**Robot vacuum cleaner and mop with lidar**

**Who needs it**
- Flat owners with hard floors, low rugs and pets, who want daily sweeping and wiping without moving furniture.
- We mould and assemble household appliances for retail brands, which want a mapping robot at an entry price.

**What it must do**
- Find its way by lidar; sweep, vacuum and wet-mop in one pass.
- Run under furniture 95 mm above the floor and between chair legs 380 mm apart.
- Cross square door strips of 8 mm.
- Drive at 0.2 m/s or more.
- Hold 300 ml of dust and 250 ml of water.
- Suction of 5,000 Pa at the fan.
- Run for 50 minutes at its full 35 W.
- Weigh no more than 3.6 kg empty, so that one hand can carry it upstairs.

**Daily use**
- The user empties dust and fills water without turning the robot over.
- Hair comes off the main brush without tools.
- Any lid left open survives a push that tips the robot.
- It notices a touch anywhere across its front and leaves no marks on furniture.

**Must fit**
- Our existing dock: 19 V, 0.7 A, through two spring contacts 116 mm apart. They lie 56 mm behind the robot's front edge and press upward between 8 and 12 mm above the floor.

**Volume, cost and making**
- 100,000 a year.
- Factory cost: 85 US dollars, battery included, dock excluded.
- Our presses mould one material per shot.
- Final assembly is by hand with electric screwdrivers. Parts should go in along straight lines, and no one should have to plug in a lead blind.

## Design

## What floors and furniture ask

Full, the robot weighs 3.2 + 0.35 = 3.55 kg, or 35 N. With a tyre grip of 0.8 it can push with at most 28 N, which loads bumper, turret and cleaning head. At 0.25 m/s it carries 0.11 J; stopped within 4 mm, that is a mean 28 N too.

An 8 mm door strip must pass the bumper, lift the nose, and then slide under roller and mop. So what hangs lower needs a ramp, or the caster must lift it clear.

## One box between the wheels

Dust and water share a container that lifts out upward, between the wheels and just behind the roller. The dirt's way from head to container is then about 20 mm long.

A drawer at the rear would also hold the volume. But its centre would lie some 115 mm behind the axle, and a full load would take 3.4 × 115 / 121 = 3 N off the caster. In the middle it takes about 1 N. The drawer also needs a long duct between the wheels, where hair can lodge.

A central lidar turret would stand over the container, and its supply would have to cross the lid's hinge. It therefore stands 103 mm ahead of centre, above battery and main board. The lid is cut out around it.

The turret stands 19 mm above the lid, which lies at 64 mm: 83 mm in all. Four posts of 7.5 degrees cover 30 degrees of the circle. Each stops the laser at one heading and the camera at another, so about 60 degrees of the lidar's view are lost.

## Wheels that fit under the deck

The tyres are 56 mm across, and their housings end 0.1 mm under the deck. A 70 mm wheel would raise the robot to 97 mm, too high for the furniture. A 65 mm wheel gives 92 mm, with only 3 mm left on a rug.

Each gearcase is also the swing arm, 50 mm long, with the motor on its pivot axis. A 21 N spring on a 21.3 mm horn presses the tyre down with 21 × 21.3 / 50 = 9 N.

Three spur stages give 53.8:1, so a 4,600 rpm motor drives at 0.25 m/s. Rated torque is 0.15 N m, or 5.4 N at each tyre. If the two wheels carried the whole robot up an 8 mm edge, each would need 17.4 N × 19.6 mm = 0.34 N m; the drive peaks at 0.7. Square on, they would also need a grip of 19.6 / 20 = 0.98, above the 0.8 assumed. At peak torque the acetal output gear sees 45 / (5.4 × 0.7 × 0.32) = 37 MPa. A 688 ball bearing carries the axle beside the hub.

## Ramps and a floating head

The bumper's underside is 10.3 mm up. Two skids lift the nose until the caster meets only the last 5 mm of a step. Roller guard and mop plate have fronts at 45 degrees. The side brush hubs, 3.5 mm up, have no ramp; the caster must lift them over.

The roller sits in a head that trails on two pivots and swings 8 degrees, so the roller rises 5 mm. Its 6 W motor gives 7.6 mN m; through 5.3:1 that is 41 mN m before losses, against a rating of 30 at 1,400 rpm. Blades and bristles wipe the floor by only 0.3 mm, to keep the drag low. Three small sealed ball bearings carry drive and roller.

Each side brush turns at 160 rpm through 37:1. Its rated 22 mN m is 0.3 N at the bristle tips, 70 mm out. It runs in plain greased bores.

## Keeping the suction

Air runs from the roller through a rubber bellows, container, foam, pleated filter and duct to a bought 24 W blower, and leaves at the right. Inlet, filter and dust door close on soft foam or silicone. The container presses the inlet gasket as it slides home.

The blower is rated at 5,000 Pa. However, a 54 mm impeller at 20,000 rpm has a tip speed of 57 m/s, and 1.2 × 57² is only 3.9 kPa. The rating needs more speed, and a bench test before we order: even without losses it takes √(5,000 / 1.2) = 65 m/s, or 23,000 rpm. So we must buy a faster blower, which may cost power and noise. The model that follows has neither this blower nor the floating turret guard asked for below, and both hold up its release for tooling.

## Touch, turret and lid

Six pegs of the bumper's lower strip slide in chassis slots, with 4 mm of travel. The front slots fan out, so a slanting blow on the flank can also reach one of two switches. A stainless leaf returns the bumper, and a rubber strip meets upright furniture.

The lidar is a bought triangulating unit. Its small motor turns the head at 300 rpm through a round belt; the only load is bearing and belt drag. A fixed guard covers it.

The open lid stands 316 mm high. A push of 35 × 121 / 316 = 13 N tips the robot. Each polycarbonate hinge neck, 26 × 4.4 mm less draft, then sees 1.12 × 13 × 261 / 2 / 79 = 24 MPa at its inner curve. Beams under the front panel stop the necks.

## What 100,000 a year asks of the shapes

At this volume nearly everything is injection moulded, with 0.6 or 1 degree of draft on most walls. Shell, bumper and chassis are PC-ABS. A 1 mm steel floor, about 60,000 mm² net of its openings, would add 60,000 × (7.85 − 3.5 × 1.13) mg = 230 g. That is over half the margin on mass, before any boss is fixed to it.

Gearcases, wheel housings and ducts are glass-filled PBT, for stiffness. Gears are acetal and nylon. Lid and container are polycarbonate.

Since our presses mould one material per shot, soft and dark parts are separate. Flat gaskets, flap and blades are die-cut; bellows and tyres are moulded rubber. The roller core is extruded, the bumper spring stamped, and the caster stem cold-headed.

The cost aim decides the drives: brushed motors with moulded gears, not brushless hub motors. Wheels and roller use one can size, and five drives share one pinion.

## Supply, leads and hoses

Four 18650 cells give 14.4 V × 3.2 Ah = 46 Wh. The dock's contacts meet two nickel-plated brass plates, 23 × 12 mm, 9.1 mm above the floor.

Plugs differ in pitch and poles, to keep leads out of sockets where they would do harm. But speaker, bump and lift switches share one type, so the amplifier must stand a short circuit. Leads to the upper shell have loops and are plugged in with the shell held 100 mm up.

Silicone hoses join tank valve, pump and two outlets above the mop. The peristaltic pump pinches its tube shut at rest.

## From chassis to mop

Caster, head, wheel arms, side drives, ducts, fan and board go into the chassis, nearly all from above. The finished top follows, with eight screws from below, and then the bumper. Battery, roller, guard, brushes and mop come last, from below.

In service the guard unlatches by finger, and the roller tilts out with its end bearing. Two screws free the battery door.

## Check against the brief

- **Lidar, and all in one pass:** roller, suction and mop work together, so one pass is met; mapping with 60 degrees hidden is to be tested.
- **Under furniture, 95 mm:** met, 83 mm.
- **Between chair legs, 380 mm:** met, 336 mm over the brush tips.
- **Mass, 3.6 kg:** met, 3.2 kg empty.
- **Door strips, 8 mm:** to be tested. Square on, the tyres lack grip, so the robot must cross at a slant, wheel after wheel, or get a tread that catches the edge. Bumper, guard and mop plate have their ramps, but a narrow strip may reach the brush hubs after the caster has dropped off it; then the hubs need a bevel that rises past 8 mm, where their plates now end at 7.
- **Speed, 0.2 m/s:** met, 0.25 m/s at rated motor speed.
- **Dust, 300 ml:** met as drawn, about 303 ml with filter and top in place; so thin a margin must be measured on the first mouldings. Under a flat top it would be some 10 ml short. Two domes in the top therefore use the gap under the lid, beside the handle; they add 49 × 56 × 4.8 mm³ = 13 ml. Between them a screwdriver reaches the handle's screw.
- **Water, 250 ml:** met as drawn, but only when filled to the brim: 89 × 77 × 38.7 mm³, less valve step, draft and fittings, leave about 252 ml, to be measured likewise; some 11 ml lie below the pick-up.
- **Suction, 5,000 Pa:** missed at 20,000 rpm, where 3.9 kPa is the ceiling; the bench test is still to come.
- **Running time, 50 minutes:** open until the blower is chosen. A new pack gives 46 Wh / 35 W = 79 minutes, but today's impeller at 23,000 rpm would draw 24 × (23 / 20)³ = 37 W, or 48 W in all. At that draw cells of 2.6 Ah would last only 47 minutes; ours of 3.2 Ah last 14.4 × 3.2 / 48 = 0.96 hours, or 58 minutes. The 50 minutes allow 55 W at most.
- **Emptying and filling:** met; container and fill plug are reached under the lid.
- **Clearing hair:** to be tested. Guard and roller come out by hand, but wound hair must still pull off the core.
- **Open lid:** to be tested. The necks have margin, but the panel's screw bosses are estimated to fail near 20 N.
- **Touch across the front:** missed at the turret; at the bumper to be tested, with the spring force.
- **No marks:** to be tested with the rubber strip. Rails more than 20 mm up meet bare plastic, and may call for a second strip.
- **Dock:** met on position, height and supply.
- **Assembly:** missed in part. Most parts go in straight, but lid, inlet flap and pivot caps take a sideways step, and roller and guard tilt in. Leads are plugged in by sight. Can the assembly line accept these five, or must their seats be redrawn for a straight way in?
- **Cost, 85 US dollars:** not costed; parts and labour must be priced before release. Brushed motors, the shared pinion and the triangulating lidar serve it.

We accept one weak spot: small wheels and a low bumper rule out square sills above 10 mm. A second stays open. The mop cannot lift, so its plate must come off for carpets and low rugs. Either it gets a lift, or the brands agree to that chore; we have yet to ask them.

A third cannot stay. The turret has no touch switch, so an edge between 66 and 83 mm high meets it unnoticed. Its guard must float on springs, in wider holes of deck and front panel, and trip a switch, with a travel still to be worked out that keeps it off the spinning head.

design.py (build123d, millimetres) builds the pieces and their assembly, and ends with product, the parts list, where each made piece names the folder of its shop programs. Its other words: bodies: what moves as one, the first standing still; joins: how the copies of a body hold; joints: a tree, each at 0 in the pose drawn; stops: copies that meet at the end of a range; couples: gears, screws, belts and cables; followers: pushed along until they touch; rolls: how it runs on the floor; springs: their two ends; cables: drawn only; order: each copy with the way it comes from, and how far; show: about six seconds of the product at work; along: threaded on before the wire is fixed; bends: pressed aside as the other moves; limbs: a latch, tab or flap that bends as part of its piece; yearly: how many are made in a year; spec: the ratings, loads, sizes and flows of such a product; drives: what moves each axis; tools: tool points with their payload. Part 1 of 5:

FILE: design.py
"""Robot vacuum cleaner and mop with lidar, 330 x 330 x 83. Forward is +y, right is +x, the floor is z = 0."""

from functools import cache
from math import acos, asin, atan2, cos, degrees, hypot, pi, radians, sin, sqrt, tan

from build123d import *


def polar(radius, angle, about=(0, 0)):
    return about[0] + radius * cos(radians(angle)), about[1] + radius * sin(radians(angle))


def both(*places):
    """Each place on the right, and then its twin on the left."""
    return [(side * x, y) for x, y in places for side in (1, -1)]


# Moulding
DRAFT, BORE_DRAFT, SHUT_DRAFT = 1, 0.6, 3.5  # the last where cavity and core shut on each other
GATE_ROOM = 0.6  # depth of the pocket that clears the vestige of a neighbour's gate
WALL, DECK_T, SHELL_WALL = 2.5, 3, 3.4
THIN = 2
COVE, SMALL_COVE = 1, 0.6  # radii of inside corners, the second where a neighbour lies close
RUN = 0.2  # play of a moulded running fit; pins, journals and the caster stem are greased
GLUE_PLAY = 0.06  # round a bonded bearing or pin
SMALL_PILOT, SMALL_CLEAR, SMALL_BOSS, SMALL_POCKET = 1.8, 2.5, 5, 5  # for 2.2 thread-forming screws
LARGE_PILOT, LARGE_CLEAR, LARGE_BOSS = 2.3, 3.2, 6.4  # for 2.9 thread-forming screws
DOWEL_H, DOWEL_WALL, DOWEL_PLAY = 0.9, 0.9, 0.06  # collars round screw holes, which place a cover
SLOT_PLAY = 0.3  # each way, along the slots that take up the scatter of shrinkage
MESH_PLAY = 0.06  # the same, where the slot holds a wheel gear's pin in mesh

# Body
BODY_R, HEIGHT = 165, 83
WALL_FOOT, CREASE_Z, CREST_R, CREST_Z = 15, 60, 153, 65.5
CREASE_R = BODY_R - 0.8
LID_R, LID_Z, LID_T = 147, 64, 2.4
DECK_TOP = 61.5
DECK_Z = DECK_TOP - DECK_T
SKIRT_R, SKIRT_Z, JAMB_Y = 157, 51, 9
SIDE_GAP = 9
SEAM_Y, SEAM_GAP = 104, 0.9
NOTCH_Y, NOTCH_R, NOTCH_Z, NOTCH_SLOPE = -140, 16, 58.5, 40
VENT_COUNT, VENT_W, VENT_PITCH, VENT_Z = 5, 1.8, 4.6, 26
VENT_SPANS = [(-22, -44), (-45.5, -72), (-73.5, -88)]  # along y
VENT_ARC, VENT_GROOVE = (-5, -35), 1.6  # each row lies in a groove that runs out at these angles
SOUND_SPANS, SOUND_COUNT, SOUND_Z = [(-4, -32), (-33.5, -62)], 3, 30.6  # slots in the rear wall, along x

# Turret, on the centre line
TURRET = (0, 103)
TURRET_R, TURRET_FOOT, TURRET_WALL = 40.5, 55.3, 2.2
TURRET_HOLE_R, TURRET_RING_R, RING_BEVEL = 41.8, 47, 1.4
OPENING_Z, OPENING_TOP, POST_ANGLE = 67, 76.5, 7.5
DISC_D, DISC_T = 73, 0.5
GUARD_SCREW_R, GUARD_EAR_Z = 47.5, 57.3
GUARD_SCREWS = [polar(GUARD_SCREW_R, 45 + 90 * k, TURRET) for k in range(4)]

# Bumper
BUMP_TRAVEL, BUMP_YAW, BUMP_YAW_AT = 4, 0.8, 2.2  # a hit on one side turns it about the middle pegs
BUMPER_CREST_R = CREST_R - 0.2  # inner edge of its flat top
BUMPER_GATE = (0, BODY_R - 1.2)  # on its lower edge
BUMP_SKEW = 25  # a hit on the flank drives it back along slots that fan out so far
WINDOW_Z, WINDOW_TOP, WINDOW_END, WINDOW_R, WINDOW_T, WINDOW_CORNER = 21.5, 46, 7.5, 163.8, 1, 4
RUB_Z, RUB_H, RUB_R, RUB_T = 16, 4, 164.3, 1.5
MULLIONS, MULLION_W = (-96, -24, 24, 96), 6  # behind the window
PEG_R, PEG_D, LUG_D, LUG_TOP = 152, 7, 5.4, 23.4
PEGS = both(*(polar(PEG_R, angle) for angle in (8, 40, 71)))
STRIP_Z, STRIP_TOP, STRIP_NOSE, STRIP_R, PEG_TOP = 10.3, 12.3, 14.2, 158, 15.3

# Lid hinge
HINGE_X, HINGE_Y, HINGE_Z, LID_OPEN = 73, 114, 59.2, 100
NECK_R, NECK_T, NECK_W, HINGE_PEG_D, HINGE_PEG_L = 12, 4.4, 26, 4, 3
NECK_PAD_L, NECK_PAD_T, NECK_FILLET = 24, 3, 1.2
STOP_H, STOP_L, STOP_SPAN = 1.8, 6.4, NECK_W / 2 + 5.4  # a tapered beam under the panel's edge takes each arm's push, from screw to screw
LID_MAGNET, MAGNET_D, MAGNET_H = (-32, -134), 6, 3
LID_PADS = both((60, -110), (125, -20), (110, 60))
PANEL_SCREWS, PANEL_BOSS_Z = both((56, 125), *((HINGE_X + side * STOP_SPAN, 108.3) for side in (-1, 1))), 54.5

# What hangs under the deck
PILLARS, PILLAR_TOP = both((44.5, 118.5), (93, 73), (134, -46), (72, -126)), 51
LIDAR_SCREWS, LIDAR_FOOT_Z = both((46, 100), (27, 56)), 50
BUMP_SWITCH_AT, BUMP_SWITCH_WAY, BUMP_SWITCH_Z, SWITCH_PITCH = (102, 101.5), 75, 50, 9.5
BUMP_SWITCH = (20, 10, 6.4, SWITCH_PITCH, 2.4)  # length, depth, thickness, pitch and size of its holes
BUMP_LEVER, BUMP_SWING, LEVER_T = (9, 11.4), 13.4, 0.3  # its tip at rest, from the switch's holes; it trips at 8.8 +-0.8, and the bumper's stop takes it to 7.5
EYE_R, EYE_ANGLES, EYE_Z, EYE_PITCH = 149, (35, 90, 145), 46, 21
SHROUD_X, SHROUD_Y0, SHROUD_Y1, SHROUD_H, SHROUD_WALL, SHROUD_NOSE = 8.2, -6.4, 8.4, 9.2, 1.1, 3.4
DECK_RIBS, DECK_RIB_Z = [((-104, -87), (104, -87)), ((-104, 12), (-60, 12)), ((22, 12), (104, 12)), ((-98, 27), (-58, 27)), ((22, 27), (68, 27)),
                         *(((x, -87), (x, -sqrt(146 ** 2 - x * x))) for x in (-100, -24, 48, 88))], 55.6
KEYS, KEY_PITCH, KEY_D, KEY_BOARD_Z, KEY_SCREW_PITCH = (-62, -108), 14, 9, 52.2, 36

# Container
BIN_X, BIN_FRONT, BIN_REAR, BIN_Z, BIN_RIM, BIN_CORNER = 106.8, 2, -79, 13.3, 54.2, 5
BIN_WALL, BIN_ROOF, BIN_DRAFT, DIVIDER_X = 2.2, 2, 0.6, 14.8
BIN_PLAY, BIN_WELL_TOP, BIN_LIFT = 0.4, DECK_Z - 0.2, 140  # the well's walls guide it over their full height
PORT_X0, PORT_X1, PORT_Z0, PORT_Z1, PORT_SEAT, PORT_BOSS, FLAP_T, FLAP_SWING = -47, 9, 38, 49, 4.5, 0.8, 0.5, 70  # the dirt inlet, in its front wall
VALVE, VALVE_Z, FILL, FILL_D = (93, -68), 26.5, (74, -40), 14
FILTER_X, FILTER_Z, FILTER_W, FILTER_H, FILTER_DEPTH, FILTER_SEAT, FILTER_FLANGE = -54, 36.2, 86, 28, 14, BIN_REAR - 0.2, 1.5
HANDLE_X, HANDLE_Y, HANDLE_Z, HANDLE_L, HANDLE_T = 41, -35, 58.8, 26, 4
DISH_X0, DISH_X1, DISH_L, DISH_DEPTH = -15, 9, 56, 5  # a fingertip's way under the folded handle
DOME_X0, DOME_X1, DOME_TOP, DOMES = -95.5, -46.5, 61, [(-74.5, -43), (-27, -2.5)]  # more room for dust, under the lid; the handle's screw goes in between them
FOAM_T, FOAM_SQUEEZE = 3, 0.95  # soft polyurethane, about 5 kPa when squeezed
BIN_MAGNET, BIN_MAGNET_D, BIN_MAGNET_H = (52, -35), 10, 2  # a pair holds it down against the tank valve's spring
FILTER_GAP, VALVE_GAP = 1.2, 1.2
DUST_MOUTH, LEDGE_Z, LEDGE_TOP, DUST_SEAL_W = (-95.4, 3, -71.8, -5.2), 18.7, 20.5, 4  # the floor of the dust room is a door
DUST_HINGE, KNUCKLE_R, DUST_PIN_L, DUST_DOOR_OPEN = (10.5, 16), 2.5, 8, 100
CATCH_X, CATCH_W, CATCH_Z, CATCH_T, CATCH_SWING, BARB = -99.8, 20, 29, 1.5, 5.5, 0.8  # the door's catch, in a niche of the left wall
BIN_GATE, DUST_DOOR_GATE = ((x, (BIN_FRONT + BIN_REAR) / 2) for x in (DIVIDER_X + 5, -52))  # under them the chassis has pockets

# Chassis
UNDER_Z, FLOOR_Z = 9.5, 13
LIP_R, LIP_Z, LIP_BEVEL, RAMP_R = 158.3, 12.5, 1.6, 138
FENCE_R, FRONT_FENCES, REAR_FENCES = 157.4, [(25, 33, 32.5), (54, 67, 42)], [(216, 247), (294, 313)]  # angles, and top
RIBS = [((-107.5, 36), (-92, 36), 32), ((-130, -43), (-109, -43), 34),
        ((-93, 36), (-93, 69), 19), ((-104, -100), (-104, -116), 34), ((-82, -114), (-82, -133), 34), ((-119, -100), (-88, -100), 34), ((-106, -114.5), (-64, -114.5), 34),
        ((82, -117), (82, -133), 34), ((66, -118), (102, -118), 34), ((45, -81), (45, -106), 24), ((58, -81), (58, -104), 24), ((22, -92), (84, -92), 24),
        *(((side * 17, 114), (side * 28.6, 114), 30) for side in (1, -1)),
        *(((side * 144.5, y), (side * 153, y), 32) for side in (1, -1) for y in (-26, -5))]  # ends, and top
SKID_X, SKID_T, SKID = 23.2, 2, [(149, LIP_Z + 0.2), (127, 4), (121, 4), (111, UNDER_Z + 0.2), (111, LIP_Z + 0.2)]
DRAINS, DRAIN_D = both((80, -22)), 4
BAY_X, BAY_Y0, BAY_Y1, BAY_TOP, BAY_WALL, BAY_BEVEL, NICHE_W = 68.2, 57.5, 96, 32, 2.6, 3.4, 34
BAY_Y = (BAY_Y0 + BAY_Y1) / 2
PACK_L, PACK_W, PACK_H = 133, 37, 19  # four 18650 cells, two by two
PACK_SOCKET, PACK_SOCKET_Z, PACK_PLUG_Z, DOOR_SCREWS = (-43, 54.4), 28, 21, both((75, 79))  # in a niche of the bay, with room for finger and thumb
PLATES, PLATE_L, PLATE_W, PLATE_T, PLATE_TAB_W, PLATE_TABS = both((58, 109)), 26, 12, 0.4, 4, (8, 4.5)
CLIFFS = [((32.5, 138), -90), ((-32.5, 138), -90), ((120, 77), 90), ((-120, 77), 90)]  # place, and the way to its screw
CAP_L, CAP_W, CAP_TOP, CAP_WALL, CLIFF_SCREW, CLIFF_PITCH, SEPTUM_T = 15.4, 10, 21, 1.2, 9.5, 6, 1.2
POWER_SWITCH, SWITCH_SEAT, SWITCH_POCKET = (-99, 23.5), UNDER_Z + 5.5, (15.4, 21.4)  # its rocker lies sunk in the floor, clear of sills
WEB_W = 4.4  # webs join the walls and bosses that stand close to each other
LEAF_T, LEAF_W, LEAF_Z, LEAF_Y, LEAF_ROOT, LEAF_BEND, LEAF_TAB = 0.3, 6.5, 24.6, 153, 9, 1.8, 9
LEAF_TIP, LEAF_SCREW, LEAF_SEAT = (42, 156.6), (0, 139.5), 34.4
SPEAKER, SPEAKER_SEAT, SPEAKER_PITCH = (-122, -68), 20, 36
PUMP, PUMP_SCREWS, PUMP_SEAT, NOZZLE_Z = (119, -60), [(131.5, -60), (131.5, -74)], 20.5, 18
NOZZLES, MOP_MAGNETS, MOP_FRONT_MAGNETS, MOP_PEGS, MOP_RESTS = both((56, -120)), both((90, -107)), both((97, -50)), PILLARS[-2:], both((18, -144))
MOP_R, MOP_Y, MOP_Z, MOP_T, MOP_TOP = 150, -40, 3.2, 3.5, UNDER_Z - 1  # the whole plate presses the cloth's 4 mm pile to 3.2, and so it is drawn
MOP_TAPES, TAPE_L, TAPE_W, TAPE_T = [*both((68, -47.5)), (0, -128)], 130, 12, 0.8  # sunk flush; two hold the leading edge
MOP_RIBS_X, MOP_RIBS_Y = (-120, -75, -30, 30, 75, 120), (-60, -80, -98)

# Gearing
TOOTH_PLAY, SHIFT = 0.06, 0.3
CASE_H, CASE_WALL, GEAR_Z, GEAR_L = 12, 1.8, 2.4, 9.2
PIN_D, PIN_L, PINION_TEETH, PINION_L, PINION_BORE = 2, 12, 12, 4, 1.95
FINE, COARSE, STOUT = 0.5, 0.6, 0.7  # modules
FIRST_FACE, SECOND_FACE, GEAR_WEB = 3, 3.5, 1.8
MOTOR_D, MOTOR_L, MOTOR_SCREW_PITCH, MOTOR_BOSS = 24.4, 30.8, 17, 6.4  # size 370
FLAT_MOTOR_L = 12.4  # size 300

# Drive wheels
WHEEL_R, WHEEL_W, TRACK, RIM_R, TREADS = 28, 15, 236, 22.5, 20
WHEEL_STAGES = [(FINE, PINION_TEETH, 44), (COARSE, 12, 44), (STOUT, 11, 44)]
OUTPUT_FACE = 5.4  # 37 MPa in the acetal teeth at 0.7 N m
ARM_X, PIVOT_Z, ARM_DROP = TRACK / 2 + WHEEL_W / 2 + 1, 33, 30
ARM_NOSE_R, ARM_TAIL_R, SLEEVE_R, STUB_D = 15, 18.7, 14.3, 8
HORN_L, HORN_R, HORN_PEG_D, HORN_PEG_X = 21.3, 3, 3.5, 127.5
WELL_X0, WELL_X1, WELL_Y0, WELL_Y1, WELL_CORNER, TERRACE_Z = 107.2, 144.8, -31.5, 68, 5, 50.5
WELL_SCREWS = [(103.4, 71), (118, -35.6), (149, -16)]
SPRING_X, SPRING_D, SPRING_WIRE, ANCHOR_Y, ANCHOR_D = 134.8, 6.5, 0.8, -25, 4
LIFT_SWITCH, LIFT_PITCH, LIFT_T = (122.8, 32.3), 6.5, 5.8
LIFT_SWITCH_SIZE = (12.8, 6.5, LIFT_T, LIFT_PITCH, 2)
LIFT_LEVER, LIFT_SWING = (7.7, 9.6), 20.4  # its free tip; the horn's peg meets it after 16 degrees, and trips it at 6.8, with the wheel 20 mm down

# Side brushes
BRUSH, BRUSH_WAY, BRUSH_Z, BRUSH_R = (98, 97), -40, 15.5, 70  # the tips sweep past the body, at its side and ahead
BRUSH_STAGES = [(FINE, PINION_TEETH, 40)] * 3
BRUSH_CASE_R, BRUSH_EAR, BRUSH_STEP, BRUSH_FACE, BRUSH_SHAFT = 12.7, (23, 15.6), 3.3, 2.8, 6.5
HUB_Z, HUB_TOP, HUB_R = 3.5, 11.5, 11

# Roller
ROLLER_Y, ROLLER_R, ROLLER_X, CORE_R, CORE_HEX, SLOT_R, BLADE_T, WIPE = 27, 16, 66, 9.5, 9, 6.8, 2, 0.3  # blades and bristles bend so far on the floor
ROLLER_STAGES = [(FINE, PINION_TEETH, 52), (COARSE, 26, 32)]
ROLLER_CASE_X, ROLLER_RISE, ROLLER_CASE_R, DRIVE_FLATS, DRIVE_DEPTH, ROLLER_TILT = 72, 52, (13.5, 15.7, 12.5), 4.4, 4, 8
JOURNAL_D, RACE_D, RACE_W = 6, 10, 3  # MR106
HAIR_GUARD_D = 22

# Floating head
HEAD_PIVOT, HEAD_FLOAT = (63.5, 20), 8  # it trails on two arms; the roller rises 5 mm, the lip 7
HEAD_ARM_T, HEAD_PEG_D, HEAD_PEG_L, PIVOT_SCREW_X, HEAD_STOP_X = 3, 4.4, 4.6, 83.5, 58
TUNNEL_X, TUNNEL_R, TUNNEL_WALL, END_BOSS = 69.8, 17, 2, 14
HEAD_SCREWS = [(16.3, 34.6), (48.5, 13)]  # in (y, z): they hold the gearcase to the housing
CHIMNEY_Y, CHIMNEY_FRONT, SPIGOT_L, SPIGOT_WALL = 23.5, 37, 2.5, 1.2
INLET_Y, INLET_T, INLET_SILL, INLET_MARGIN = 4.7, 1.9, 30.5, PORT_SEAT + 4
FOLD_PITCH, FOLD_DEPTH, BELLOWS_WALL = 4.8, 3, 1.5
MOUTH_W, MOUTH_Z, TONGUE_Y, TONGUE_W = 23.2, 2.6, 13.4, 4.6
LATCH_X, LATCH_W, LATCH_T, LATCH_GAP, LATCH_TOP, LATCH_Z = -75.4, 14, 1.6, 3.2, 24, 12.5

# Caster
CASTER, CASTER_TRAIL, CASTER_R, CASTER_W, CASTER_AXLE = (0, 128), 7, 10, 14, 3
FORK_R, FORK_Z, FORK_SKIRT, STEM_D, COLLAR_D, CASTER_ROOF, CASTER_TOWER = 19.5, 21, 13.5, 4, 7, 28, 38

# Fan
FAN, FAN_R, FAN_Z, FAN_TOP, FAN_INLET, FAN_NOSE, FAN_OUTLET = (18, -123), 33, 26.7, 48, 26, 40, 22
FAN_SCREWS, FAN_SEAT, FAN_SLEEVE = [polar(39, angle, FAN) for angle in (115, 205, 325)], 30, 4.6
HOOD_X0, HOOD_X1, HOOD_REAR, HOOD_TOP, PLENUM_TOP, PLENUM_R = -103, -4.4, -96, 55, 24.5, 21.5
HOOD_Y = FILTER_SEAT - FILTER_FLANGE - FOAM_T + FOAM_SQUEEZE
DUCT_SCREWS, DUCT_SEAT, EXHAUST_L = [(-108, -90), (-39, -126), (44.5, -123)], 20, 58
DUCT_CUPS = [(6.6, 2.9), (5.6, SMALL_CLEAR), (6.6, 2.9)]  # bore and screw hole: the middle cup places the duct, the outer ones have room
CUP_WALL = 1.3
DUCT_GROOVE, DUCT_GASKET_T = 1.4, 2

# Boards
BOARD_T, BOARD_Z, BOARD_X, BOARD_Y0, BOARD_Y1, BOARD_NOSE_X, BOARD_NOSE_Y = 1.6, 37, 84, 66, 107, 36, 120
BOARD_SCREWS = both((77, 71.2), (31, 114))
CLIFF_BOARD, EYE_BOARD, KEY_BOARD = (-9, 9, -8.4, 13), (-13.5, 13.5, -11, 8), (-21.5, 21.5, -12, 6)  # x0, x1, y0, y1
CLIFF_SOCKET, EYE_SOCKET, KEY_SOCKET = -4.4, -7.5, -8.5  # y of the socket on the back of each small board
PLUG_H = {2: 6, 1.5: 4.5, 1.25: 3.6}  # height of an upright socket, by its pitch
POWER_PITCH, POWER_PLUG_Z, POWER_PEG_D = 3, 2.3, 3  # Micro-Fit 3.0, 8.5 A: these sockets lie flat, and open at the rear edge
PLUGS = {
    **{f"{hand} {name}": ((side * x, y), *rest) for hand, side in (("right", 1), ("left", -1)) for name, ((x, y), *rest) in {
        "lift": ((79.5, 78.5), 1.25, 2, 90), "side floor": ((79.5, 87), 1.25, 4, 90), "eye": ((72, 89), 1.25, 4, 90), "bump": ((66, 89), 1.25, 2, 90),
        "brush": ((56.6, 101.75), 1.5, 2, 270), "front floor": ((51, 101.5), 1.25, 4, 90), "dock": ((39.5, 101.1), 1.25, 3, 90)}.items()},
    "right wheel": ((64, 70.5), 2, 6, 0), "roller": ((42, 76), 2, 2, 90), "fan": ((55, 80), 2, 4, 0), "pump": ((68, 79.6), 1.5, 2, 180), "front eye": ((32, 102), 1.25, 4, 90),
    "left wheel": ((-66, 80.5), 2, 6, 0), "keys": ((-55, 82), 1.25, 4, 90), "speaker": ((-50, 82), 1.25, 2, 90), "lidar": ((-41.4, 82), 1.25, 5, 0), "lidar motor": ((-33.9, 81.75), 1.5, 3, 270),
    "battery": ((-27, BOARD_Y0 + 5), POWER_PITCH, 3, 180), "switch": ((-62, BOARD_Y0 + 5), POWER_PITCH, 2, 180),
}


# ---------------------------------------------------------------- Sketches and features


def rect(x0, x1, y0, y1, corner=0):
    with BuildSketch() as outline:
        with Locations(((x0 + x1) / 2, (y0 + y1) / 2)):
            if corner:
                RectangleRounded(abs(x1 - x0), abs(y1 - y0), corner)
            else:
                Rectangle(abs(x1 - x0), abs(y1 - y0))
    return outline.sketch


def poly(points, corner=0):
    turn = sum(a[0] * b[1] - a[1] * b[0] for a, b in zip(points, [*points[1:], points[0]]))
    with BuildSketch() as outline:
        Polygon(*(points if turn > 0 else points[::-1]), align=None)
        if corner:
            fillet(outline.vertices(), corner)
    return outline.sketch


def links(*circles):
    """Circles (x, y, radius), each joined to the next by their tangents."""
    with BuildSketch() as outline:
        for x, y, radius in circles:
            with Locations((x, y)):
                Circle(radius)
        for a, b in zip(circles, circles[1:]):
            way, lean = degrees(atan2(b[1] - a[1], b[0] - a[0])), degrees(acos((a[2] - b[2]) / hypot(b[0] - a[0], b[1] - a[1])))
            add(poly([polar(a[2], way - lean, a), polar(b[2], way - lean, b), polar(b[2], way + lean, b), polar(a[2], way + lean, a)]))
    return outline.sketch


def prism(sketch, z0, z1, draft=DRAFT, plane=Plane.XY):
    """The sketch at z0, extruded to z1; it narrows on the way by the draft, or widens if that is negative."""
    solids = []
    for face in sketch.faces():
        solid = Solid.extrude(Pos(0, 0, z0) * face, (0, 0, z1 - z0))
        if draft:
            sides = [f for f in solid.faces() if abs(f.normal_at().Z) < 0.5]
            solid = solid.draft(sides, Plane((0, 0, z0), z_dir=(0, 0, z1 - z0)), draft)
        solids.append(plane.location * solid)
    return solids


def block(x0, x1, y0, y1, z0, z1, draft=0, corner=0, plane=Plane.XY):
    return prism(rect(x0, x1, y0, y1, corner), z0, z1, draft, plane)


def posts(places, d, z0, z1, draft=0, plane=Plane.XY):
    """Round posts or bores, d across at z0, that narrow toward z1 by the draft."""
    height, solids = abs(z1 - z0), []
    for x, y in places:
        foot = Plane((x, y, z0), z_dir=(0, 0, z1 - z0))
        solid = Solid.make_cone(d / 2, d / 2 - height * tan(radians(draft)), height, foot) if draft else Solid.make_cylinder(d / 2, height, foot)
        solids.append(plane.location * solid)
    return solids


def pilots(places, d, mouth, end, plane=Plane.XY):
    """Cored holes for thread-forming screws."""
    return posts(places, d + 0.05, mouth, end, BORE_DRAFT, plane)


def seats(places, d, z0, z1, datum=None, draft=0, play=SLOT_PLAY):
    """Round holes; with a datum, only the hole there is round, and the others are slots that point at it."""
    solids = []
    for x, y in places:
        if datum in (None, (x, y)):
            solids += posts([(x, y)], d, z0, z1, draft)
        else:
            way = degrees(atan2(datum[1] - y, datum[0] - x))
            solids += prism(links(*((*polar(end, way, (x, y)), d / 2) for end in (-play, play))), z0, z1, draft)
    return solids


def gate_pockets(places, d, z, way):
    """In a face at z, sunk upward (1) or downward (-1)."""
    return posts(places, d, z, z + way * GATE_ROOM, 30)


def edges_at(shape, z):
    return ShapeList(e for e in shape.edges() if all(abs(e.position_at(t).Z - z) < 1e-4 for t in (0, 0.5, 1)))


def rounded(feature, z, radius=COVE):
    """A hollow with its edges at z rounded, which leaves a cove in the piece."""
    return [solid.fillet(radius, edges_at(solid, z)) for solid in feature]


def blended(feature, radius=COVE):
    """A form that stands on its lowest face, with all its other edges rounded."""
    return [solid.fillet(radius, solid.edges() - edges_at(solid, solid.bounding_box().min.Z)) for solid in feature]


def coved(feature, z, radius=COVE):
    """Walls, ribs or bosses that stand on a floor at z, or hang from it, each with a cove round its foot."""
    solids = []
    for solid in feature:
        floor = block(-200, 200, -200, 200, z, z - 5 if solid.center().Z > z else z + 5)[0]
        joined = floor.fuse(solid)
        solids += joined.fillet(radius, edges_at(joined, z).filter_by(Edge.is_interior)).cut(floor).solids()
    return solids


def rib(a, b, thick, z0, z1, draft=BORE_DRAFT):
    """A straight rib from a to b, of that thickness at z0; it thickens toward z1."""
    place = Pos(*a) * Rot(0, 0, degrees(atan2(b[1] - a[1], b[0] - a[0])))
    return moved(place, block(0, hypot(b[0] - a[0], b[1] - a[1]), -thick / 2, thick / 2, z0, z1, -draft))


def turned(profile, start=0, end=360, at=(0, 0), plane=Plane.XY):
    """The profile (radius, height) revolved about the upright through at; a third number rounds that corner."""
    section = Face(Wire.make_polygon([(*polar(r, start), z) for r, z, *_ in profile]))
    for r, z, corner in (point for point in profile if len(point) == 3):
        section = section.fillet_2d(corner, section.vertices().sort_by_distance((*polar(r, start), z))[:1])
    return [plane.location * Pos(*at) * Solid.revolve(section, end - start, Axis.Z)]


def band(r0, r1, z0, z1, start, end, corner):
    """A curved band about the z axis, with round corners."""
    solid = turned([(r0, z0), (r1, z0), (r1, z1), (r0, z1)], start, end)[0]
    across = [e for e in solid.edges().filter_by(GeomType.LINE) if abs(e.tangent_at().Z) < 0.5]
    return [solid.fillet(corner, across)]


def teeth(module, count, shift=0, turn=0):
    """Involute spur teeth, 20 degrees, each thinned for backlash; the first points along x, turned by turn."""
    pitch, pressure = module * count / 2, radians(20)
    base, tip, root = pitch * cos(pressure), pitch + module * (1 + shift), pitch - module * (1.25 - shift)
    involute = lambda radius: tan(acos(base / radius)) - acos(base / radius)
    half = lambda radius: degrees((module * (pi / 2 + 2 * shift * tan(pressure)) - TOOTH_PLAY) / 2 / pitch + involute(pitch) - involute(max(radius, base)))
    start, edges = max(base, root), []
    for k in range(count):
        middle = turn + 360 * k / count
        at = lambda radius, side, ahead=0: polar(radius, middle + ahead + side * half(radius))
        for side in (-1, 1):
            edges.append(Edge.make_three_point_arc(at(start, side), at(0.55 * start + 0.45 * tip, side), at(tip, side)))
            if root < base:
                edges.append(Edge.make_line(at(root, side), at(start, side)))
        edges += [Edge.make_line(at(tip, -1), at(tip, 1)), Edge.make_line(at(root, 1), at(root, -1, 360 / count))]
    return Sketch([Face(Wire(edges))])


def flatted(d, across):
    """A round with two flats, which carries torque."""
    with BuildSketch() as outline:
        Circle(d / 2)
        Rectangle(d, across, mode=Mode.INTERSECT)
    return outline.sketch


def hexagon(across):
    return poly([polar(across / sqrt(3), 60 * k) for k in range(6)])


def fuse(*features):
    add([solid for feature in features for solid in feature])


def cut(*features):
    add([solid for feature in features for solid in feature], mode=Mode.SUBTRACT)


def keep(feature):
    add(feature, mode=Mode.INTERSECT)


def moved(place, *features):
    return [place * solid for feature in features for solid in feature]


ALONG_X = Plane.YZ  # sketches in (y, z), heights along +x
ALONG_Y = Plane.XZ  # sketches in (x, z), heights along -y
CENTRE = [(0, 0)]


def side_profile(points, reach=200):
    """An outline in (y, z), drawn right across."""
    return prism(poly(points), -reach, reach, 0, ALONG_X)[0]


def along_y(sketch, y0, y1, draft=0):
    """A sketch in (x, z) at y0, extruded to y1."""
    return prism(sketch, -y0, -y1, draft, ALONG_Y)


# ---------------------------------------------------------------- Shell, lid, bumper and turret


def wall_r(z):
    """Outer radius of the side wall at a height."""
    return BODY_R + (CREASE_R - BODY_R) * (z - WALL_FOOT) / (CREASE_Z - WALL_FOOT)


def rim_pair(radius, angle, pitch):
    """Two places a pitch apart, along the rim."""
    return [polar(side * pitch / 2, angle + 90, polar(radius, angle)) for side in (1, -1)]


def bin_outline(grow, behind=0):
    return rect(-BIN_X - grow, BIN_X + grow, BIN_REAR - grow - behind, BIN_FRONT + grow, BIN_CORNER + grow)


def bump_switch_place(side):
    """Its holes lie along x with the lever's tip outboard, and its button points along y."""
    place = Pos(side * BUMP_SWITCH_AT[0], BUMP_SWITCH_AT[1], BUMP_SWITCH_Z - BUMP_SWITCH[2] / 2)
    return place * Rot(0, 0, side * (BUMP_SWITCH_WAY - 90)) * Rot(0, 90 - 90 * side, 0)


def on_bump_switch(x, y):
    """A place in the right switch's own coordinates."""
    return polar(y, BUMP_SWITCH_WAY, polar(x, BUMP_SWITCH_WAY - 90, BUMP_SWITCH_AT))


def floated(y, z):
    """Where a point of the cleaning head lies when the head is fully up."""
    dy, dz = y - HEAD_PIVOT[0], z - HEAD_PIVOT[1]
    return polar(hypot(dy, dz), degrees(atan2(dz, dy)) - HEAD_FLOAT, HEAD_PIVOT)


@cache
def shell_form():
    """The outside of the upper shell, as one solid."""
    with BuildPart() as form:
        fuse(turned([(0, WALL_FOOT), (BODY_R, WALL_FOOT), (CREASE_R, CREASE_Z), (CREST_R + 0.5, CREST_Z), (CREST_R - 0.5, CREST_Z),
                     (LID_R + 1.4, LID_Z - 1), (LID_R + 1, DECK_TOP, SMALL_COVE), (0, DECK_TOP)], 180, 360))
        fillet([e for e in form.edges().filter_by(GeomType.CIRCLE) if abs(e.radius - CREASE_R) < 0.01], 1.5)
        keep(block(-200, 200, -200, -SIDE_GAP / 2, WALL_FOOT, HEIGHT, DRAFT))
        fuse(turned([(0, WALL_FOOT), (SKIRT_R + 0.4, WALL_FOOT), (SKIRT_R - 0.3, DECK_TOP - 4), (LID_R + 3, DECK_TOP), (0, DECK_TOP)]))
    return form.part


@cache
def shell_room():
    """The room inside the upper shell."""
    with BuildPart() as room:
        fuse(turned([(0, WALL_FOOT), (BODY_R - SHELL_WALL, WALL_FOOT), (CREASE_R - SHELL_WALL, CREASE_Z - 1.8, SHELL_WALL / 2), (CREST_R, CREST_Z - 3.2, SHELL_WALL / 2),
                     (LID_R + 3, DECK_Z), (0, DECK_Z)], 180, 360))
        keep(block(-200, 200, -200, -SIDE_GAP / 2 - WALL, WALL_FOOT, HEIGHT, DRAFT))
        fuse(turned([(0, WALL_FOOT), (SKIRT_R - 2, WALL_FOOT), (SKIRT_R - 2.7, DECK_Z - 3, SHELL_WALL / 2), (LID_R + 2.3, DECK_Z), (0, DECK_Z)]))
        cut(posts([(0, NOTCH_Y)], 2 * NOTCH_R + 2, NOTCH_Z - 2.6, CREST_Z, -NOTCH_SLOPE))
    return room.part


def skirt_opening():
    """The shell is open behind the bumper."""
    return block(-200, 200, JAMB_Y, 200, WALL_FOOT, SKIRT_Z, SHUT_DRAFT)


def vent_slots():
    slots = []
    for k in range(VENT_COUNT):
        z = VENT_Z + k * VENT_PITCH
        for y0, y1 in VENT_SPANS:
            for side in (1, -1):
                slots += block(y0, y1, z - VENT_W / 2, z + VENT_W / 2, side * 120, side * 170, corner=0.8, plane=ALONG_X)
    for k in range(SOUND_COUNT):
        z = SOUND_Z + k * VENT_PITCH
        for x0, x1 in SOUND_SPANS:
            slots += block(x0, x1, z - VENT_W / 2, z + VENT_W / 2, 140, 170, corner=0.8, plane=ALONG_Y)
    return slots


def vent_grooves():
    """Deepest in the middle of each row, and running out at its ends."""
    grooves, (start, end) = [], VENT_ARC
    for k in range(VENT_COUNT):
        z = VENT_Z + k * VENT_PITCH
        for side in (1, -1):
            at = lambda radius, angle: polar(radius, 90 + side * (angle - 90))
            with BuildSketch() as lens:
                with BuildLine():
                    ThreePointArc(at(wall_r(z) + 0.1, start), at(wall_r(z) - VENT_GROOVE, (start + end) / 2), at(wall_r(z) + 0.1, end))
                    Polyline(at(wall_r(z) + 0.1, end), at(BODY_R + 15, (start + end) / 2), at(wall_r(z) + 0.1, start))
                make_face()
            grooves += prism(lens.sketch, z - VENT_W / 2 - 0.1, z + VENT_W / 2 + 0.1, 0)
    return grooves


KEY_HOLES = [(KEYS[0] + side * KEY_PITCH / 2, KEYS[1]) for side in (1, -1)]
KEY_SCREWS = [(KEYS[0] + side * KEY_SCREW_PITCH / 2, KEYS[1]) for side in (1, -1)]
EYE_SCREWS = [rim_pair(EYE_R, angle, EYE_PITCH)[0] for angle in EYE_ANGLES]
EYE_PEGS = [rim_pair(EYE_R, angle, EYE_PITCH)[1] for angle in EYE_ANGLES]
BUMP_SCREWS = both(*(on_bump_switch(side * SWITCH_PITCH / 2, 0) for side in (1, -1)))
SADDLE_X, SADDLE_Z = NECK_W / 2 + HINGE_PEG_L + 2.8, HINGE_Z - HINGE_PEG_D / 2 - THIN
HEAD_STOP_Y, HEAD_STOP_Z = floated(ROLLER_Y, ROLLER_R)[0], floated(ROLLER_Y, ROLLER_R)[1] + TUNNEL_R + TUNNEL_WALL


@cache
def make_upper_shell():
    under, blind = DECK_Z + 0.5, DECK_TOP - 1.5
    with BuildPart() as shell:
        add(shell_form())
        add(shell_room(), mode=Mode.SUBTRACT)
        cut(skirt_opening())
        cut(vent_slots())
        cut(vent_grooves())
        # Finger notch
        cut(posts([(0, NOTCH_Y)], 2 * NOTCH_R, NOTCH_Z, CREST_Z + 1, -NOTCH_SLOPE))
        # Ribs, bosses and cups under the deck
        fuse(*(rib(a, b, 1.4, DECK_RIB_Z, under) for a, b in DECK_RIBS),
             rib((HOOD_X0, HOOD_Y - 0.4), (HOOD_X1, HOOD_Y - 0.4), 1.4, DECK_RIB_Z, under),  # shuts the well over the fan duct
             rib((PORT_X0, INLET_Y + INLET_T + 0.9), (PORT_X1, INLET_Y + INLET_T + 0.9), 1.4, DECK_RIB_Z, under),  # backs the inlet frame
             posts(both((HEAD_STOP_X, HEAD_STOP_Y)), 3.8, HEAD_STOP_Z, under, -BORE_DRAFT),  # upper stops of the cleaning head
             posts(PILLARS, LARGE_BOSS, PILLAR_TOP, under + 0.5, -DRAFT),
             posts(LIDAR_SCREWS, SMALL_BOSS, LIDAR_FOOT_Z, under, -DRAFT),
             posts(BUMP_SCREWS, SMALL_BOSS, BUMP_SWITCH_Z, under, -DRAFT),
             posts(EYE_SCREWS + EYE_PEGS, SMALL_BOSS - 0.6, EYE_Z, under, -BORE_DRAFT),
             posts(EYE_PEGS, 2.3, EYE_Z, EYE_Z - 3),
             posts(KEY_SCREWS, SMALL_BOSS, KEY_BOARD_Z, under, -DRAFT),
             posts(GUARD_SCREWS, SMALL_POCKET + 3.4, GUARD_EAR_Z, under, -DRAFT),
             posts(PANEL_SCREWS, SMALL_BOSS + 3.6, PANEL_BOSS_Z - THIN, under, -DRAFT),
             posts(both(LIFT_SWITCH), 3, TERRACE_Z + LIFT_T + 0.1, under, -DRAFT),
             posts([LID_MAGNET], MAGNET_D + 6, DECK_Z - 4.6, under, -DRAFT),
             *(block(x - SADDLE_X, x + SADDLE_X, HINGE_Y - 4.1, HINGE_Y + 4.1, SADDLE_Z, under, -DRAFT) for x in (HINGE_X, -HINGE_X)))
        cut(block(-BIN_X - 0.7, BIN_X + 0.7, FILTER_SEAT - FILTER_FLANGE - 0.6, BIN_FRONT + PORT_BOSS + 0.5, DECK_Z - 0.5, LID_Z, -3 * DRAFT, 2),
            posts([TURRET], 2 * TURRET_HOLE_R - 0.6, DECK_Z - 1, LID_Z),
            pilots(PILLARS, LARGE_PILOT, PILLAR_TOP, blind),
            pilots(LIDAR_SCREWS + BUMP_SCREWS, SMALL_PILOT, LIDAR_FOOT_Z, blind), pilots(KEY_SCREWS, SMALL_PILOT, KEY_BOARD_Z, blind),
            pilots(EYE_SCREWS, SMALL_PILOT, EYE_Z, EYE_Z + 9),
            posts(GUARD_SCREWS, SMALL_POCKET, GUARD_EAR_Z + THIN, LID_Z), posts(GUARD_SCREWS, SMALL_CLEAR, GUARD_EAR_Z, DECK_TOP),
            seats(PANEL_SCREWS, SMALL_BOSS + 0.3, PANEL_BOSS_Z, LID_Z, PANEL_SCREWS[0], -DRAFT), seats(PANEL_SCREWS, SMALL_CLEAR, PANEL_BOSS_Z - THIN, DECK_TOP, PANEL_SCREWS[0]),
            posts([LID_MAGNET], MAGNET_D + 3.4, DECK_Z, LID_Z), posts([LID_MAGNET], MAGNET_D + 0.1, DECK_Z - MAGNET_H, DECK_TOP),
            posts(KEY_HOLES, KEY_D + 0.6, DECK_Z - 1, LID_Z), gate_pockets(both((TRACK / 2, 0)), 6, DECK_Z, 1))
        # Windows for the hinge arms, room for the panel's beams, and the saddles of the pegs
        for x in (HINGE_X, -HINGE_X):
            half, reach, seat = NECK_W / 2 + 0.3, NECK_W / 2 + HINGE_PEG_L + 0.3, HINGE_PEG_D / 2 + 0.1
            cut(block(x - half, x + half, SEAM_Y - 7, HINGE_Y + 5.6, SADDLE_Z, LID_Z, -DRAFT / 2),
                block(x - half - 1.8, x + half + 1.8, SEAM_Y - NECK_PAD_L - 4, SEAM_Y, DECK_Z - 1, LID_Z, corner=1),
                block(x - STOP_SPAN - 0.3, x + STOP_SPAN + 0.3, SEAM_Y - 1.2, SEAM_Y + STOP_L + 0.3, DECK_TOP - STOP_H - 0.1, LID_Z),
                prism(links((HINGE_Y, HINGE_Z, seat), (HINGE_Y, LID_Z, seat)), x - reach, x + reach, 0, ALONG_X))
    return shell.part


@cache
def make_lid():
    under = LID_Z - LID_T
    with BuildPart() as lid:
        with BuildSketch(Plane.XY.offset(under)):
            Circle(LID_R)
            add(rect(-200, 200, SEAM_Y - SEAM_GAP, 200), mode=Mode.SUBTRACT)
            with Locations(TURRET):
                Circle(TURRET_RING_R + SEAM_GAP, mode=Mode.SUBTRACT)
        extrude(amount=LID_T)
        fillet(lid.edges().group_by(Axis.Z)[-1], 0.5)
        # Rest pads, magnet cup, and the fences that place the hinge arms
        fuse(posts(LID_PADS, 5, under, DECK_TOP), posts([LID_MAGNET], MAGNET_D + 2.6, under, DECK_Z + 0.2))
        cut(posts([LID_MAGNET], MAGNET_D + 0.1, DECK_Z, DECK_Z + 0.2 + MAGNET_H))
        for x in (HINGE_X, -HINGE_X):
            tail = SEAM_Y - SEAM_GAP - NECK_PAD_L
            fuse(block(x - NECK_W / 2 - 1.3, x + NECK_W / 2 + 1.3, tail - 1.3, tail + 10, under, under - 1.5))
            cut(block(x - NECK_W / 2 - 0.1, x + NECK_W / 2 + 0.1, tail - 0.1, tail + 11, under, under - 2))
    return lid.part


@cache
def make_hinge_arm():
    """Goose neck in (y, z) about the hinge axis; its spoke meets the front panel's beam when the lid is open."""
    rise, edge, outer = LID_Z - LID_T - HINGE_Z, SEAM_Y - SEAM_GAP - HINGE_Y, NECK_R + NECK_T
    corner_y, corner_z = SEAM_Y - HINGE_Y, DECK_TOP - STOP_H - HINGE_Z
    spoke = degrees(atan2(corner_z, corner_y) + asin(NECK_T / 2 / hypot(corner_y, corner_z))) + LID_OPEN
    with BuildPart() as arm:
        with BuildSketch(mode=Mode.PRIVATE) as neck:
            Circle(outer)
            Circle(NECK_R, mode=Mode.SUBTRACT)
            add(poly([(0, 0), polar(30, 174), polar(30, 225), polar(30, spoke)]), mode=Mode.INTERSECT)
            with Locations(Rot(0, 0, spoke)):
                add(rect(0, outer - 0.3, -NECK_T / 2, NECK_T / 2))
            Circle(NECK_T / 2)
            add(rect(edge - NECK_PAD_L, edge - 0.3, rise - NECK_PAD_T, rise))
            for corner in (polar(NECK_R, spoke - 10), (-outer, rise - NECK_PAD_T)):
                fillet(neck.vertices().sort_by_distance(corner)[0], NECK_FILLET)
        fuse(*(prism(neck.sketch, 0, side * NECK_W / 2, BORE_DRAFT) for side in (1, -1)))
        fuse(*(posts(CENTRE, HINGE_PEG_D, side * NECK_W / 2, side * (NECK_W / 2 + HINGE_PEG_L), DRAFT) for side in (1, -1)))
        chamfer(arm.edges().group_by(Axis.Z)[0] + arm.edges().group_by(Axis.Z)[-1], 0.3)
    return arm.part


@cache
def make_front_panel():
    with BuildPart() as panel:
        with BuildSketch(Plane.XY.offset(DECK_TOP)):
            Circle(LID_R)
            add(rect(-200, 200, -200, SEAM_Y), mode=Mode.SUBTRACT)
            with Locations(TURRET):
                Circle(TURRET_RING_R)
            Circle(LID_R, mode=Mode.INTERSECT)
            with Locations(TURRET):
                Circle(TURRET_HOLE_R, mode=Mode.SUBTRACT)
        extrude(amount=LID_Z - DECK_TOP)
        fillet([e for e in panel.edges().group_by(Axis.Z)[-1] if not e.is_closed], 0.5)
        cut(posts([TURRET], 2 * TURRET_HOLE_R - 0.2, LID_Z - RING_BEVEL, LID_Z + 1, -55))
        # Screw bosses, and the beams that stop the lid
        beam = poly([(SEAM_Y, DECK_TOP), (SEAM_Y, DECK_TOP - STOP_H), (SEAM_Y + STOP_L, DECK_TOP - STOP_H / 3), (SEAM_Y + STOP_L, DECK_TOP)])
        fuse(posts(PANEL_SCREWS, SMALL_BOSS, PANEL_BOSS_Z, DECK_TOP, -DRAFT), *(prism(beam, x - STOP_SPAN, x + STOP_SPAN, 0, ALONG_X) for x in (HINGE_X, -HINGE_X)))
        cut(pilots(PANEL_SCREWS, SMALL_PILOT, PANEL_BOSS_Z, LID_Z - 1.4))
    return panel.part


def turret_openings(outer=TURRET_R + 2):
    return [band(TURRET_R - 4, outer, OPENING_Z, OPENING_TOP, 90 * k - 45 + POST_ANGLE / 2, 90 * k + 45 - POST_ANGLE / 2, 1.5) for k in range(4)]


@cache
def make_turret_guard():
    inner, roof, foot = TURRET_R - TURRET_WALL, HEIGHT - DISC_T - THIN, TURRET_FOOT
    ears = [polar(GUARD_SCREW_R, 45 + 90 * k) for k in range(4)]
    with BuildPart() as guard:
        fuse(turned([(0, roof), (inner, roof, TURRET_WALL), (inner + 0.45, foot), (TURRET_R + 0.45, foot), (TURRET_R, HEIGHT - 2.4),
                     (TURRET_R - 2.2, HEIGHT), (DISC_D / 2 + 0.3, HEIGHT), (DISC_D / 2 + 0.3, HEIGHT - DISC_T, 0.25), (0, HEIGHT - DISC_T)]))
        fillet([e for e in guard.edges().filter_by(GeomType.CIRCLE) if e.radius > inner - 0.1 and e.arc_center.Z > HEIGHT - 2.5], 1)
        cut(*turret_openings())
        for k in range(4):
            fuse(moved(Rot(0, 0, 45 + 90 * k), block(TURRET_R - 1, GUARD_SCREW_R + 3.5, -3.5, 3.5, foot, GUARD_EAR_Z, corner=0.6)))
        fillet(edges_at(guard, GUARD_EAR_Z).filter_by(Edge.is_interior), SMALL_COVE)
        fuse(coved(posts(ears, SMALL_BOSS, foot, foot - 6, DRAFT), foot, SMALL_COVE))
        cut(*(pilots(ears, SMALL_PILOT, mouth, foot) for mouth in (GUARD_EAR_Z, foot - 6)))  # their core pins meet at the parting
    return guard.part


@cache
def make_turret_disc():
    with BuildPart() as disc:
        with BuildSketch():
            Circle(DISC_D / 2)
        extrude(amount=DISC_T)
    return disc.part


@cache
def bumper_room():
    """The inside of the bumper's wall, as one solid."""
    return turned([(0, WALL_FOOT), (BODY_R - WALL, WALL_FOOT), (CREASE_R - 2.4, CREASE_Z - 1.3), (0, CREASE_Z - 1.3)], 0, 180)[0]


def under_lug_tops():
    """All that lies below the lugs' tops, which rise toward the nose for draft."""
    return prism(poly([(SIDE_GAP / 2, -30), (200, -30), (200, LUG_TOP + 2.4), (SIDE_GAP / 2, LUG_TOP)]), -200, 200, 0, ALONG_X)[0]

@cache
def make_bumper():
    with BuildPart() as bumper:
        fuse(turned([(BODY_R, WALL_FOOT), (CREASE_R, CREASE_Z), (CREST_R + 0.5, CREST_Z), (BUMPER_CREST_R, CREST_Z), (CREST_R - 0.7, CREST_Z - 0.5),
                     (CREST_R - 0.7, CREST_Z - 1.9), (CREASE_R - 2.4, CREASE_Z - 1.3, WALL / 2), (BODY_R - WALL, WALL_FOOT)], 0, 180))
        fillet([e for e in bumper.edges().filter_by(GeomType.CIRCLE) if abs(e.radius - CREASE_R) < 0.01], 1.5)
        cut(block(-200, 200, -1, SIDE_GAP / 2, 0, HEIGHT))
        # Seats of the window and the rubbing strip
        cut(band(WINDOW_R, BODY_R + 2, WINDOW_Z - 0.2, WINDOW_TOP + 0.2, WINDOW_END - 0.1, 180.1 - WINDOW_END, WINDOW_CORNER),
            band(RUB_R, BODY_R + 2, RUB_Z - 0.1, RUB_Z + RUB_H + 0.1, WINDOW_END - 0.1, 180.1 - WINDOW_END, 1.5))
        # Openings for the sensors between mullions
        low, high = WINDOW_TOP - 13, WINDOW_TOP - 2
        opening = turned([(BODY_R - 4, low + 0.4), (BODY_R, low - 0.4), (BODY_R, high + 0.4), (BODY_R - 4, high - 0.4)], 24, 156)[0]
        bars = [bar for x in MULLIONS for bar in block(x - MULLION_W / 2, x + MULLION_W / 2, 0, HEIGHT, -120, -170, DRAFT, plane=ALONG_Y)]
        cut(opening.cut(*bars).solids())
        # Pushers, on which the switches' levers rest
        z, (x0, _), (x1, _) = BUMP_SWITCH_Z - BUMP_SWITCH[2] / 2, on_bump_switch(5, BUMP_LEVER[1]), on_bump_switch(13, BUMP_LEVER[1])
        for side in (1, -1):
            ahead = bump_switch_place(side) * block(-20, 30, BUMP_LEVER[1] + LEVER_T / 2, 40, -5, 5)[0]
            pusher = along_y(rect(side * x0, side * x1, z - 0.9, z + 0.9), BUMP_SWITCH_AT[1], BODY_R, -BORE_DRAFT)[0]
            fuse((pusher & ahead & posts(CENTRE, 2 * BODY_R - 4, 0, HEIGHT)[0]).solids())
        # Lugs for the lower strip
        with BuildPart():
            fuse(posts(PEGS, LUG_D, PEG_TOP, LUG_TOP + 3, -DRAFT),
                 *(moved(Rot(0, 0, degrees(atan2(y, x))), block(PEG_R, BODY_R - 1.8, -1.2, 1.2, PEG_TOP, LUG_TOP + 3, -DRAFT)) for x, y in PEGS))
            cut(pilots(PEGS, SMALL_PILOT, PEG_TOP, LUG_TOP + 3))
            keep([under_lug_tops()])
    return bumper.part


@cache
def make_window():
    with BuildPart() as window:
        fuse(band(WINDOW_R, WINDOW_R + WINDOW_T, WINDOW_Z, WINDOW_TOP, WINDOW_END, 180 - WINDOW_END, WINDOW_CORNER))
    return window.part


@cache
def make_rubbing_strip():
    with BuildPart() as strip:
        fuse(band(RUB_R, RUB_R + RUB_T, RUB_Z, RUB_Z + RUB_H, WINDOW_END, 180 - WINDOW_END, 1.5))
    return strip.part


@cache
def make_bumper_strip():
    """Its nose is bevelled at 45 degrees, and its screws are sunk."""
    edge, inner, rise = BODY_R - 0.3, BODY_R - WALL + 0.1, STRIP_NOSE - STRIP_Z
    with BuildPart() as strip:
        fuse(turned([(STRIP_R, STRIP_Z), (edge - rise, STRIP_Z), (edge, STRIP_NOSE), (edge - 0.1, WALL_FOOT - 0.2), (inner + 0.1, WALL_FOOT - 0.2),
                     (inner, STRIP_NOSE - 0.2), (inner - 1.7, STRIP_TOP), (STRIP_R, STRIP_TOP)], 0, 180))
        cut(block(-200, 200, -1, SIDE_GAP / 2, 0, HEIGHT))
        for x, y in PEGS:
            fuse(prism(links((x, y, 4.7), (*polar(PEG_R + 3, degrees(atan2(y, x))), 5.5)), STRIP_Z, STRIP_TOP, 0))
        fuse(posts(PEGS, PEG_D, STRIP_TOP, PEG_TOP, DRAFT))
        cut(posts(PEGS, SMALL_CLEAR, STRIP_TOP, PEG_TOP, -DRAFT), posts(PEGS, 4.6, STRIP_Z, STRIP_TOP), gate_pockets([BUMPER_GATE], 6, WALL_FOOT - 0.1, -1))
    return strip.part


@cache
def make_bumper_spring():
    """A leaf with two arms, hung by a tab that is screwed down at the nose."""
    with BuildPart() as leaf:
        with BuildSketch(Plane.XY.offset(LEAF_Z)):
            with BuildLine():
                FilletPolyline((-LEAF_TIP[0], LEAF_TIP[1]), (-LEAF_ROOT, LEAF_Y), (LEAF_ROOT, LEAF_Y), LEAF_TIP, radius=LEAF_BEND + LEAF_T / 2)
            trace(line_width=LEAF_T)
        extrude(amount=LEAF_W)
        with BuildSketch(ALONG_X):
            with BuildLine():
                FilletPolyline((LEAF_Y, LEAF_Z + 1), (LEAF_Y, LEAF_SEAT + LEAF_T / 2), (LEAF_SCREW[1] - 4, LEAF_SEAT + LEAF_T / 2), radius=LEAF_BEND + LEAF_T / 2)
            trace(line_width=LEAF_T)
        extrude(amount=LEAF_TAB / 2, both=True)
        cut(posts([LEAF_SCREW], SMALL_CLEAR, LEAF_SEAT - 1, LEAF_SEAT + 1))
    return leaf.part


@cache
def make_key_pad():
    keys = [(side * KEY_PITCH / 2, 0) for side in (1, -1)]
    with BuildPart() as pad:
        fuse(block(-23, 23, -6.5, 6.5, -1, 0, corner=3), posts(keys, KEY_D, 0, DECK_T - 0.2, 3))
        fillet(pad.edges().group_by(Axis.Z)[-1], 0.6)
        cut(posts(both((KEY_SCREW_PITCH / 2, 0)), SMALL_BOSS, -1, 0))
    return pad.part


# ---------------------------------------------------------------- Gears and gearcases


def shafts(stages):
    """Where each shaft of a gear train stands, from the motor's on."""
    places = [0]
    for module, driver, driven in stages:
        places.append(places[-1] + module * (driver + driven) / 2)
    return places


def gear_ratio(stage):
    return stage[2] / stage[1]


WHEEL_SHAFTS, BRUSH_SHAFTS, ROLLER_SHAFTS = shafts(WHEEL_STAGES), shafts(BRUSH_STAGES), shafts(ROLLER_STAGES)
ARM_L = WHEEL_SHAFTS[-1]
ARM_SLOPE = degrees(asin((PIVOT_Z - WHEEL_R) / ARM_L))
PIVOT_Y = ARM_L * cos(radians(ARM_SLOPE))
MOTOR_SCREWS = [(0, side * MOTOR_SCREW_PITCH / 2) for side in (1, -1)]
PIN_Z = (CASE_H + THIN - PIN_L) / 2


def driver_teeth(stage):
    return teeth(stage[0], stage[1], SHIFT if stage[1] < 17 else 0)


def driven_teeth(stage):
    return teeth(stage[0], stage[2], -SHIFT if stage[1] < 17 else 0, 180 / stage[2])


def dish(outer, inner, z0, z1):
    """The ring-shaped hollow between a wheel's rim and hub."""
    lean = abs(z1 - z0) * 0.05
    return turned([(inner, z0), (outer, z0), (outer - lean, z1), (inner + lean, z1)])


def root_r(driver):
    return driver[0] * (driver[1] / 2 - 1.25)


def gear_dish(driven, driver):
    """Outer and inner radius of a wheel's dish, in which its gate lies, clear of the thrust face."""
    return driven[0] * (driven[2] / 2 - 1.55) - 1.6, max(3.2, root_r(driver))


def cluster_gear(driven, driver, face, length):
    """A wheel and the next stage's pinion in one, bored to run on a pin."""
    with BuildPart() as gear:
        extrude(driven_teeth(driven), amount=face, dir=(0, 0, 1))
        extrude(driver_teeth(driver), amount=length, dir=(0, 0, 1))
        cut(dish(*gear_dish(driven, driver), 0, face - GEAR_WEB))
        if root_r(driver) > 5:
            cut(dish(root_r(driver) - 1.6, 2.8, length, face - 0.5))
        cut(posts(CENTRE, PIN_D + 0.15, 0, length))
    return gear.part


@cache
def make_motor_pinion():
    with BuildPart() as pinion:
        extrude(driver_teeth(WHEEL_STAGES[0]), amount=PINION_L, dir=(0, 0, 1))
        cut(posts(CENTRE, PINION_BORE, 0, PINION_L), posts(CENTRE, PIN_D + 0.5, 0, 0.4, 45))
    return pinion.part


@cache
def make_wheel_first_gear():
    return cluster_gear(WHEEL_STAGES[0], WHEEL_STAGES[1], FIRST_FACE, GEAR_L)


@cache
def make_wheel_second_gear():
    return cluster_gear(WHEEL_STAGES[1], WHEEL_STAGES[2], SECOND_FACE, GEAR_L)


@cache
def make_brush_gear():
    return cluster_gear(BRUSH_STAGES[0], BRUSH_STAGES[1], BRUSH_FACE, BRUSH_FACE + BRUSH_STEP)


@cache
def make_roller_gear():
    return cluster_gear(ROLLER_STAGES[0], ROLLER_STAGES[1], FIRST_FACE, GEAR_L)


def tray(circles, draft=DRAFT):
    """Floor and wall of a gearcase, round the given circles."""
    fuse(prism(links(*circles), CASE_H, 0, draft))
    cut(rounded(prism(links(*((x, y, radius - CASE_WALL) for x, y, radius in circles)), CASE_H, THIN), THIN, SMALL_COVE))


def dowels(places, hole):
    """Collars on a gearcase's rim, round its screw holes."""
    inner, outer, top = hole / 2, hole / 2 + DOWEL_WALL, CASE_H + DOWEL_H
    fuse(*(turned([(inner, CASE_H), (outer, CASE_H), (outer, top - 0.3), (outer - 0.3, top), (inner, top)], at=place) for place in places))


def dowel_seats(places, hole, datum):
    return seats(places, hole + 2 * DOWEL_WALL + DOWEL_PLAY, CASE_H, CASE_H + DOWEL_H + 0.1, datum)


def pin_seats(places, face, boss, datum=None, play=SLOT_PLAY):
    """Thrust bosses from a wall's face, with blind, chamfered holes for the gears' pins."""
    inward = -1 if face < boss else 1
    fuse(posts(places, 4.2, face, boss, DRAFT))
    cut(seats(places, PIN_D, boss, PIN_Z if face < boss else PIN_Z + PIN_L, datum, play=play), seats(places, PIN_D + 0.6, boss, boss + 0.4 * inward, datum, 45, play))


# ---------------------------------------------------------------- Wheel module

ARM_CIRCLES = [(0, 0, ARM_NOSE_R), (ARM_L, 0, ARM_TAIL_R)]
ARM_PINS = [(x, 0) for x in WHEEL_SHAFTS[1:-1]]
ARM_SCREWS = [(-11.8, 0), (19.5, 14), (19.5, -14), (ARM_L + ARM_TAIL_R + 0.6, 0)]
BEARING_BORE, BEARING_D, BEARING_W = 8, 16, 5  # 688
WEB_Z, AXLE_FLATS = -11, 6


@cache
def make_wheel_gearcase():
    """The swing arm: pivot and motor at the origin, axle along x."""
    axle = [(ARM_L, 0)]
    with BuildPart() as case:
        tray(ARM_CIRCLES)
        fuse(coved(posts(CENTRE, 2 * SLEEVE_R, 0, WELL_X0 - ARM_X, BORE_DRAFT), 0, 0.4), coved(posts(axle, BEARING_D + 4, 0, -BEARING_W, DRAFT), 0),
             posts(ARM_SCREWS[:3], 4.6, CASE_H, THIN, -DRAFT), posts(ARM_SCREWS[3:], 4.6, CASE_H, 0, DRAFT))
        fuse(block(SLEEVE_R - 1.3, SLEEVE_R + 3.2, -1.25, 1.25, 0, WELL_X0 + THIN + RUN - ARM_X, BORE_DRAFT))  # keeps the tyre off the well's wall
        pin_seats(ARM_PINS, THIN, GEAR_Z - 0.15)
        cut(posts(CENTRE, MOTOR_D + 0.2, 0, WELL_X0 - ARM_X, -BORE_DRAFT), posts(CENTRE, MOTOR_BOSS + 0.1, 0, THIN), posts(MOTOR_SCREWS, 3.3, 0, THIN),
            posts(axle, BEARING_D + GLUE_PLAY, 0, -BEARING_W), posts(axle, BEARING_D + 0.8, -BEARING_W, -BEARING_W + 0.6, 45), posts(axle, 13.4, 0, THIN),
            pilots(ARM_SCREWS, SMALL_PILOT, CASE_H, 3.5))
        dowels(ARM_SCREWS[::3], SMALL_PILOT + 0.1)
    return case.part
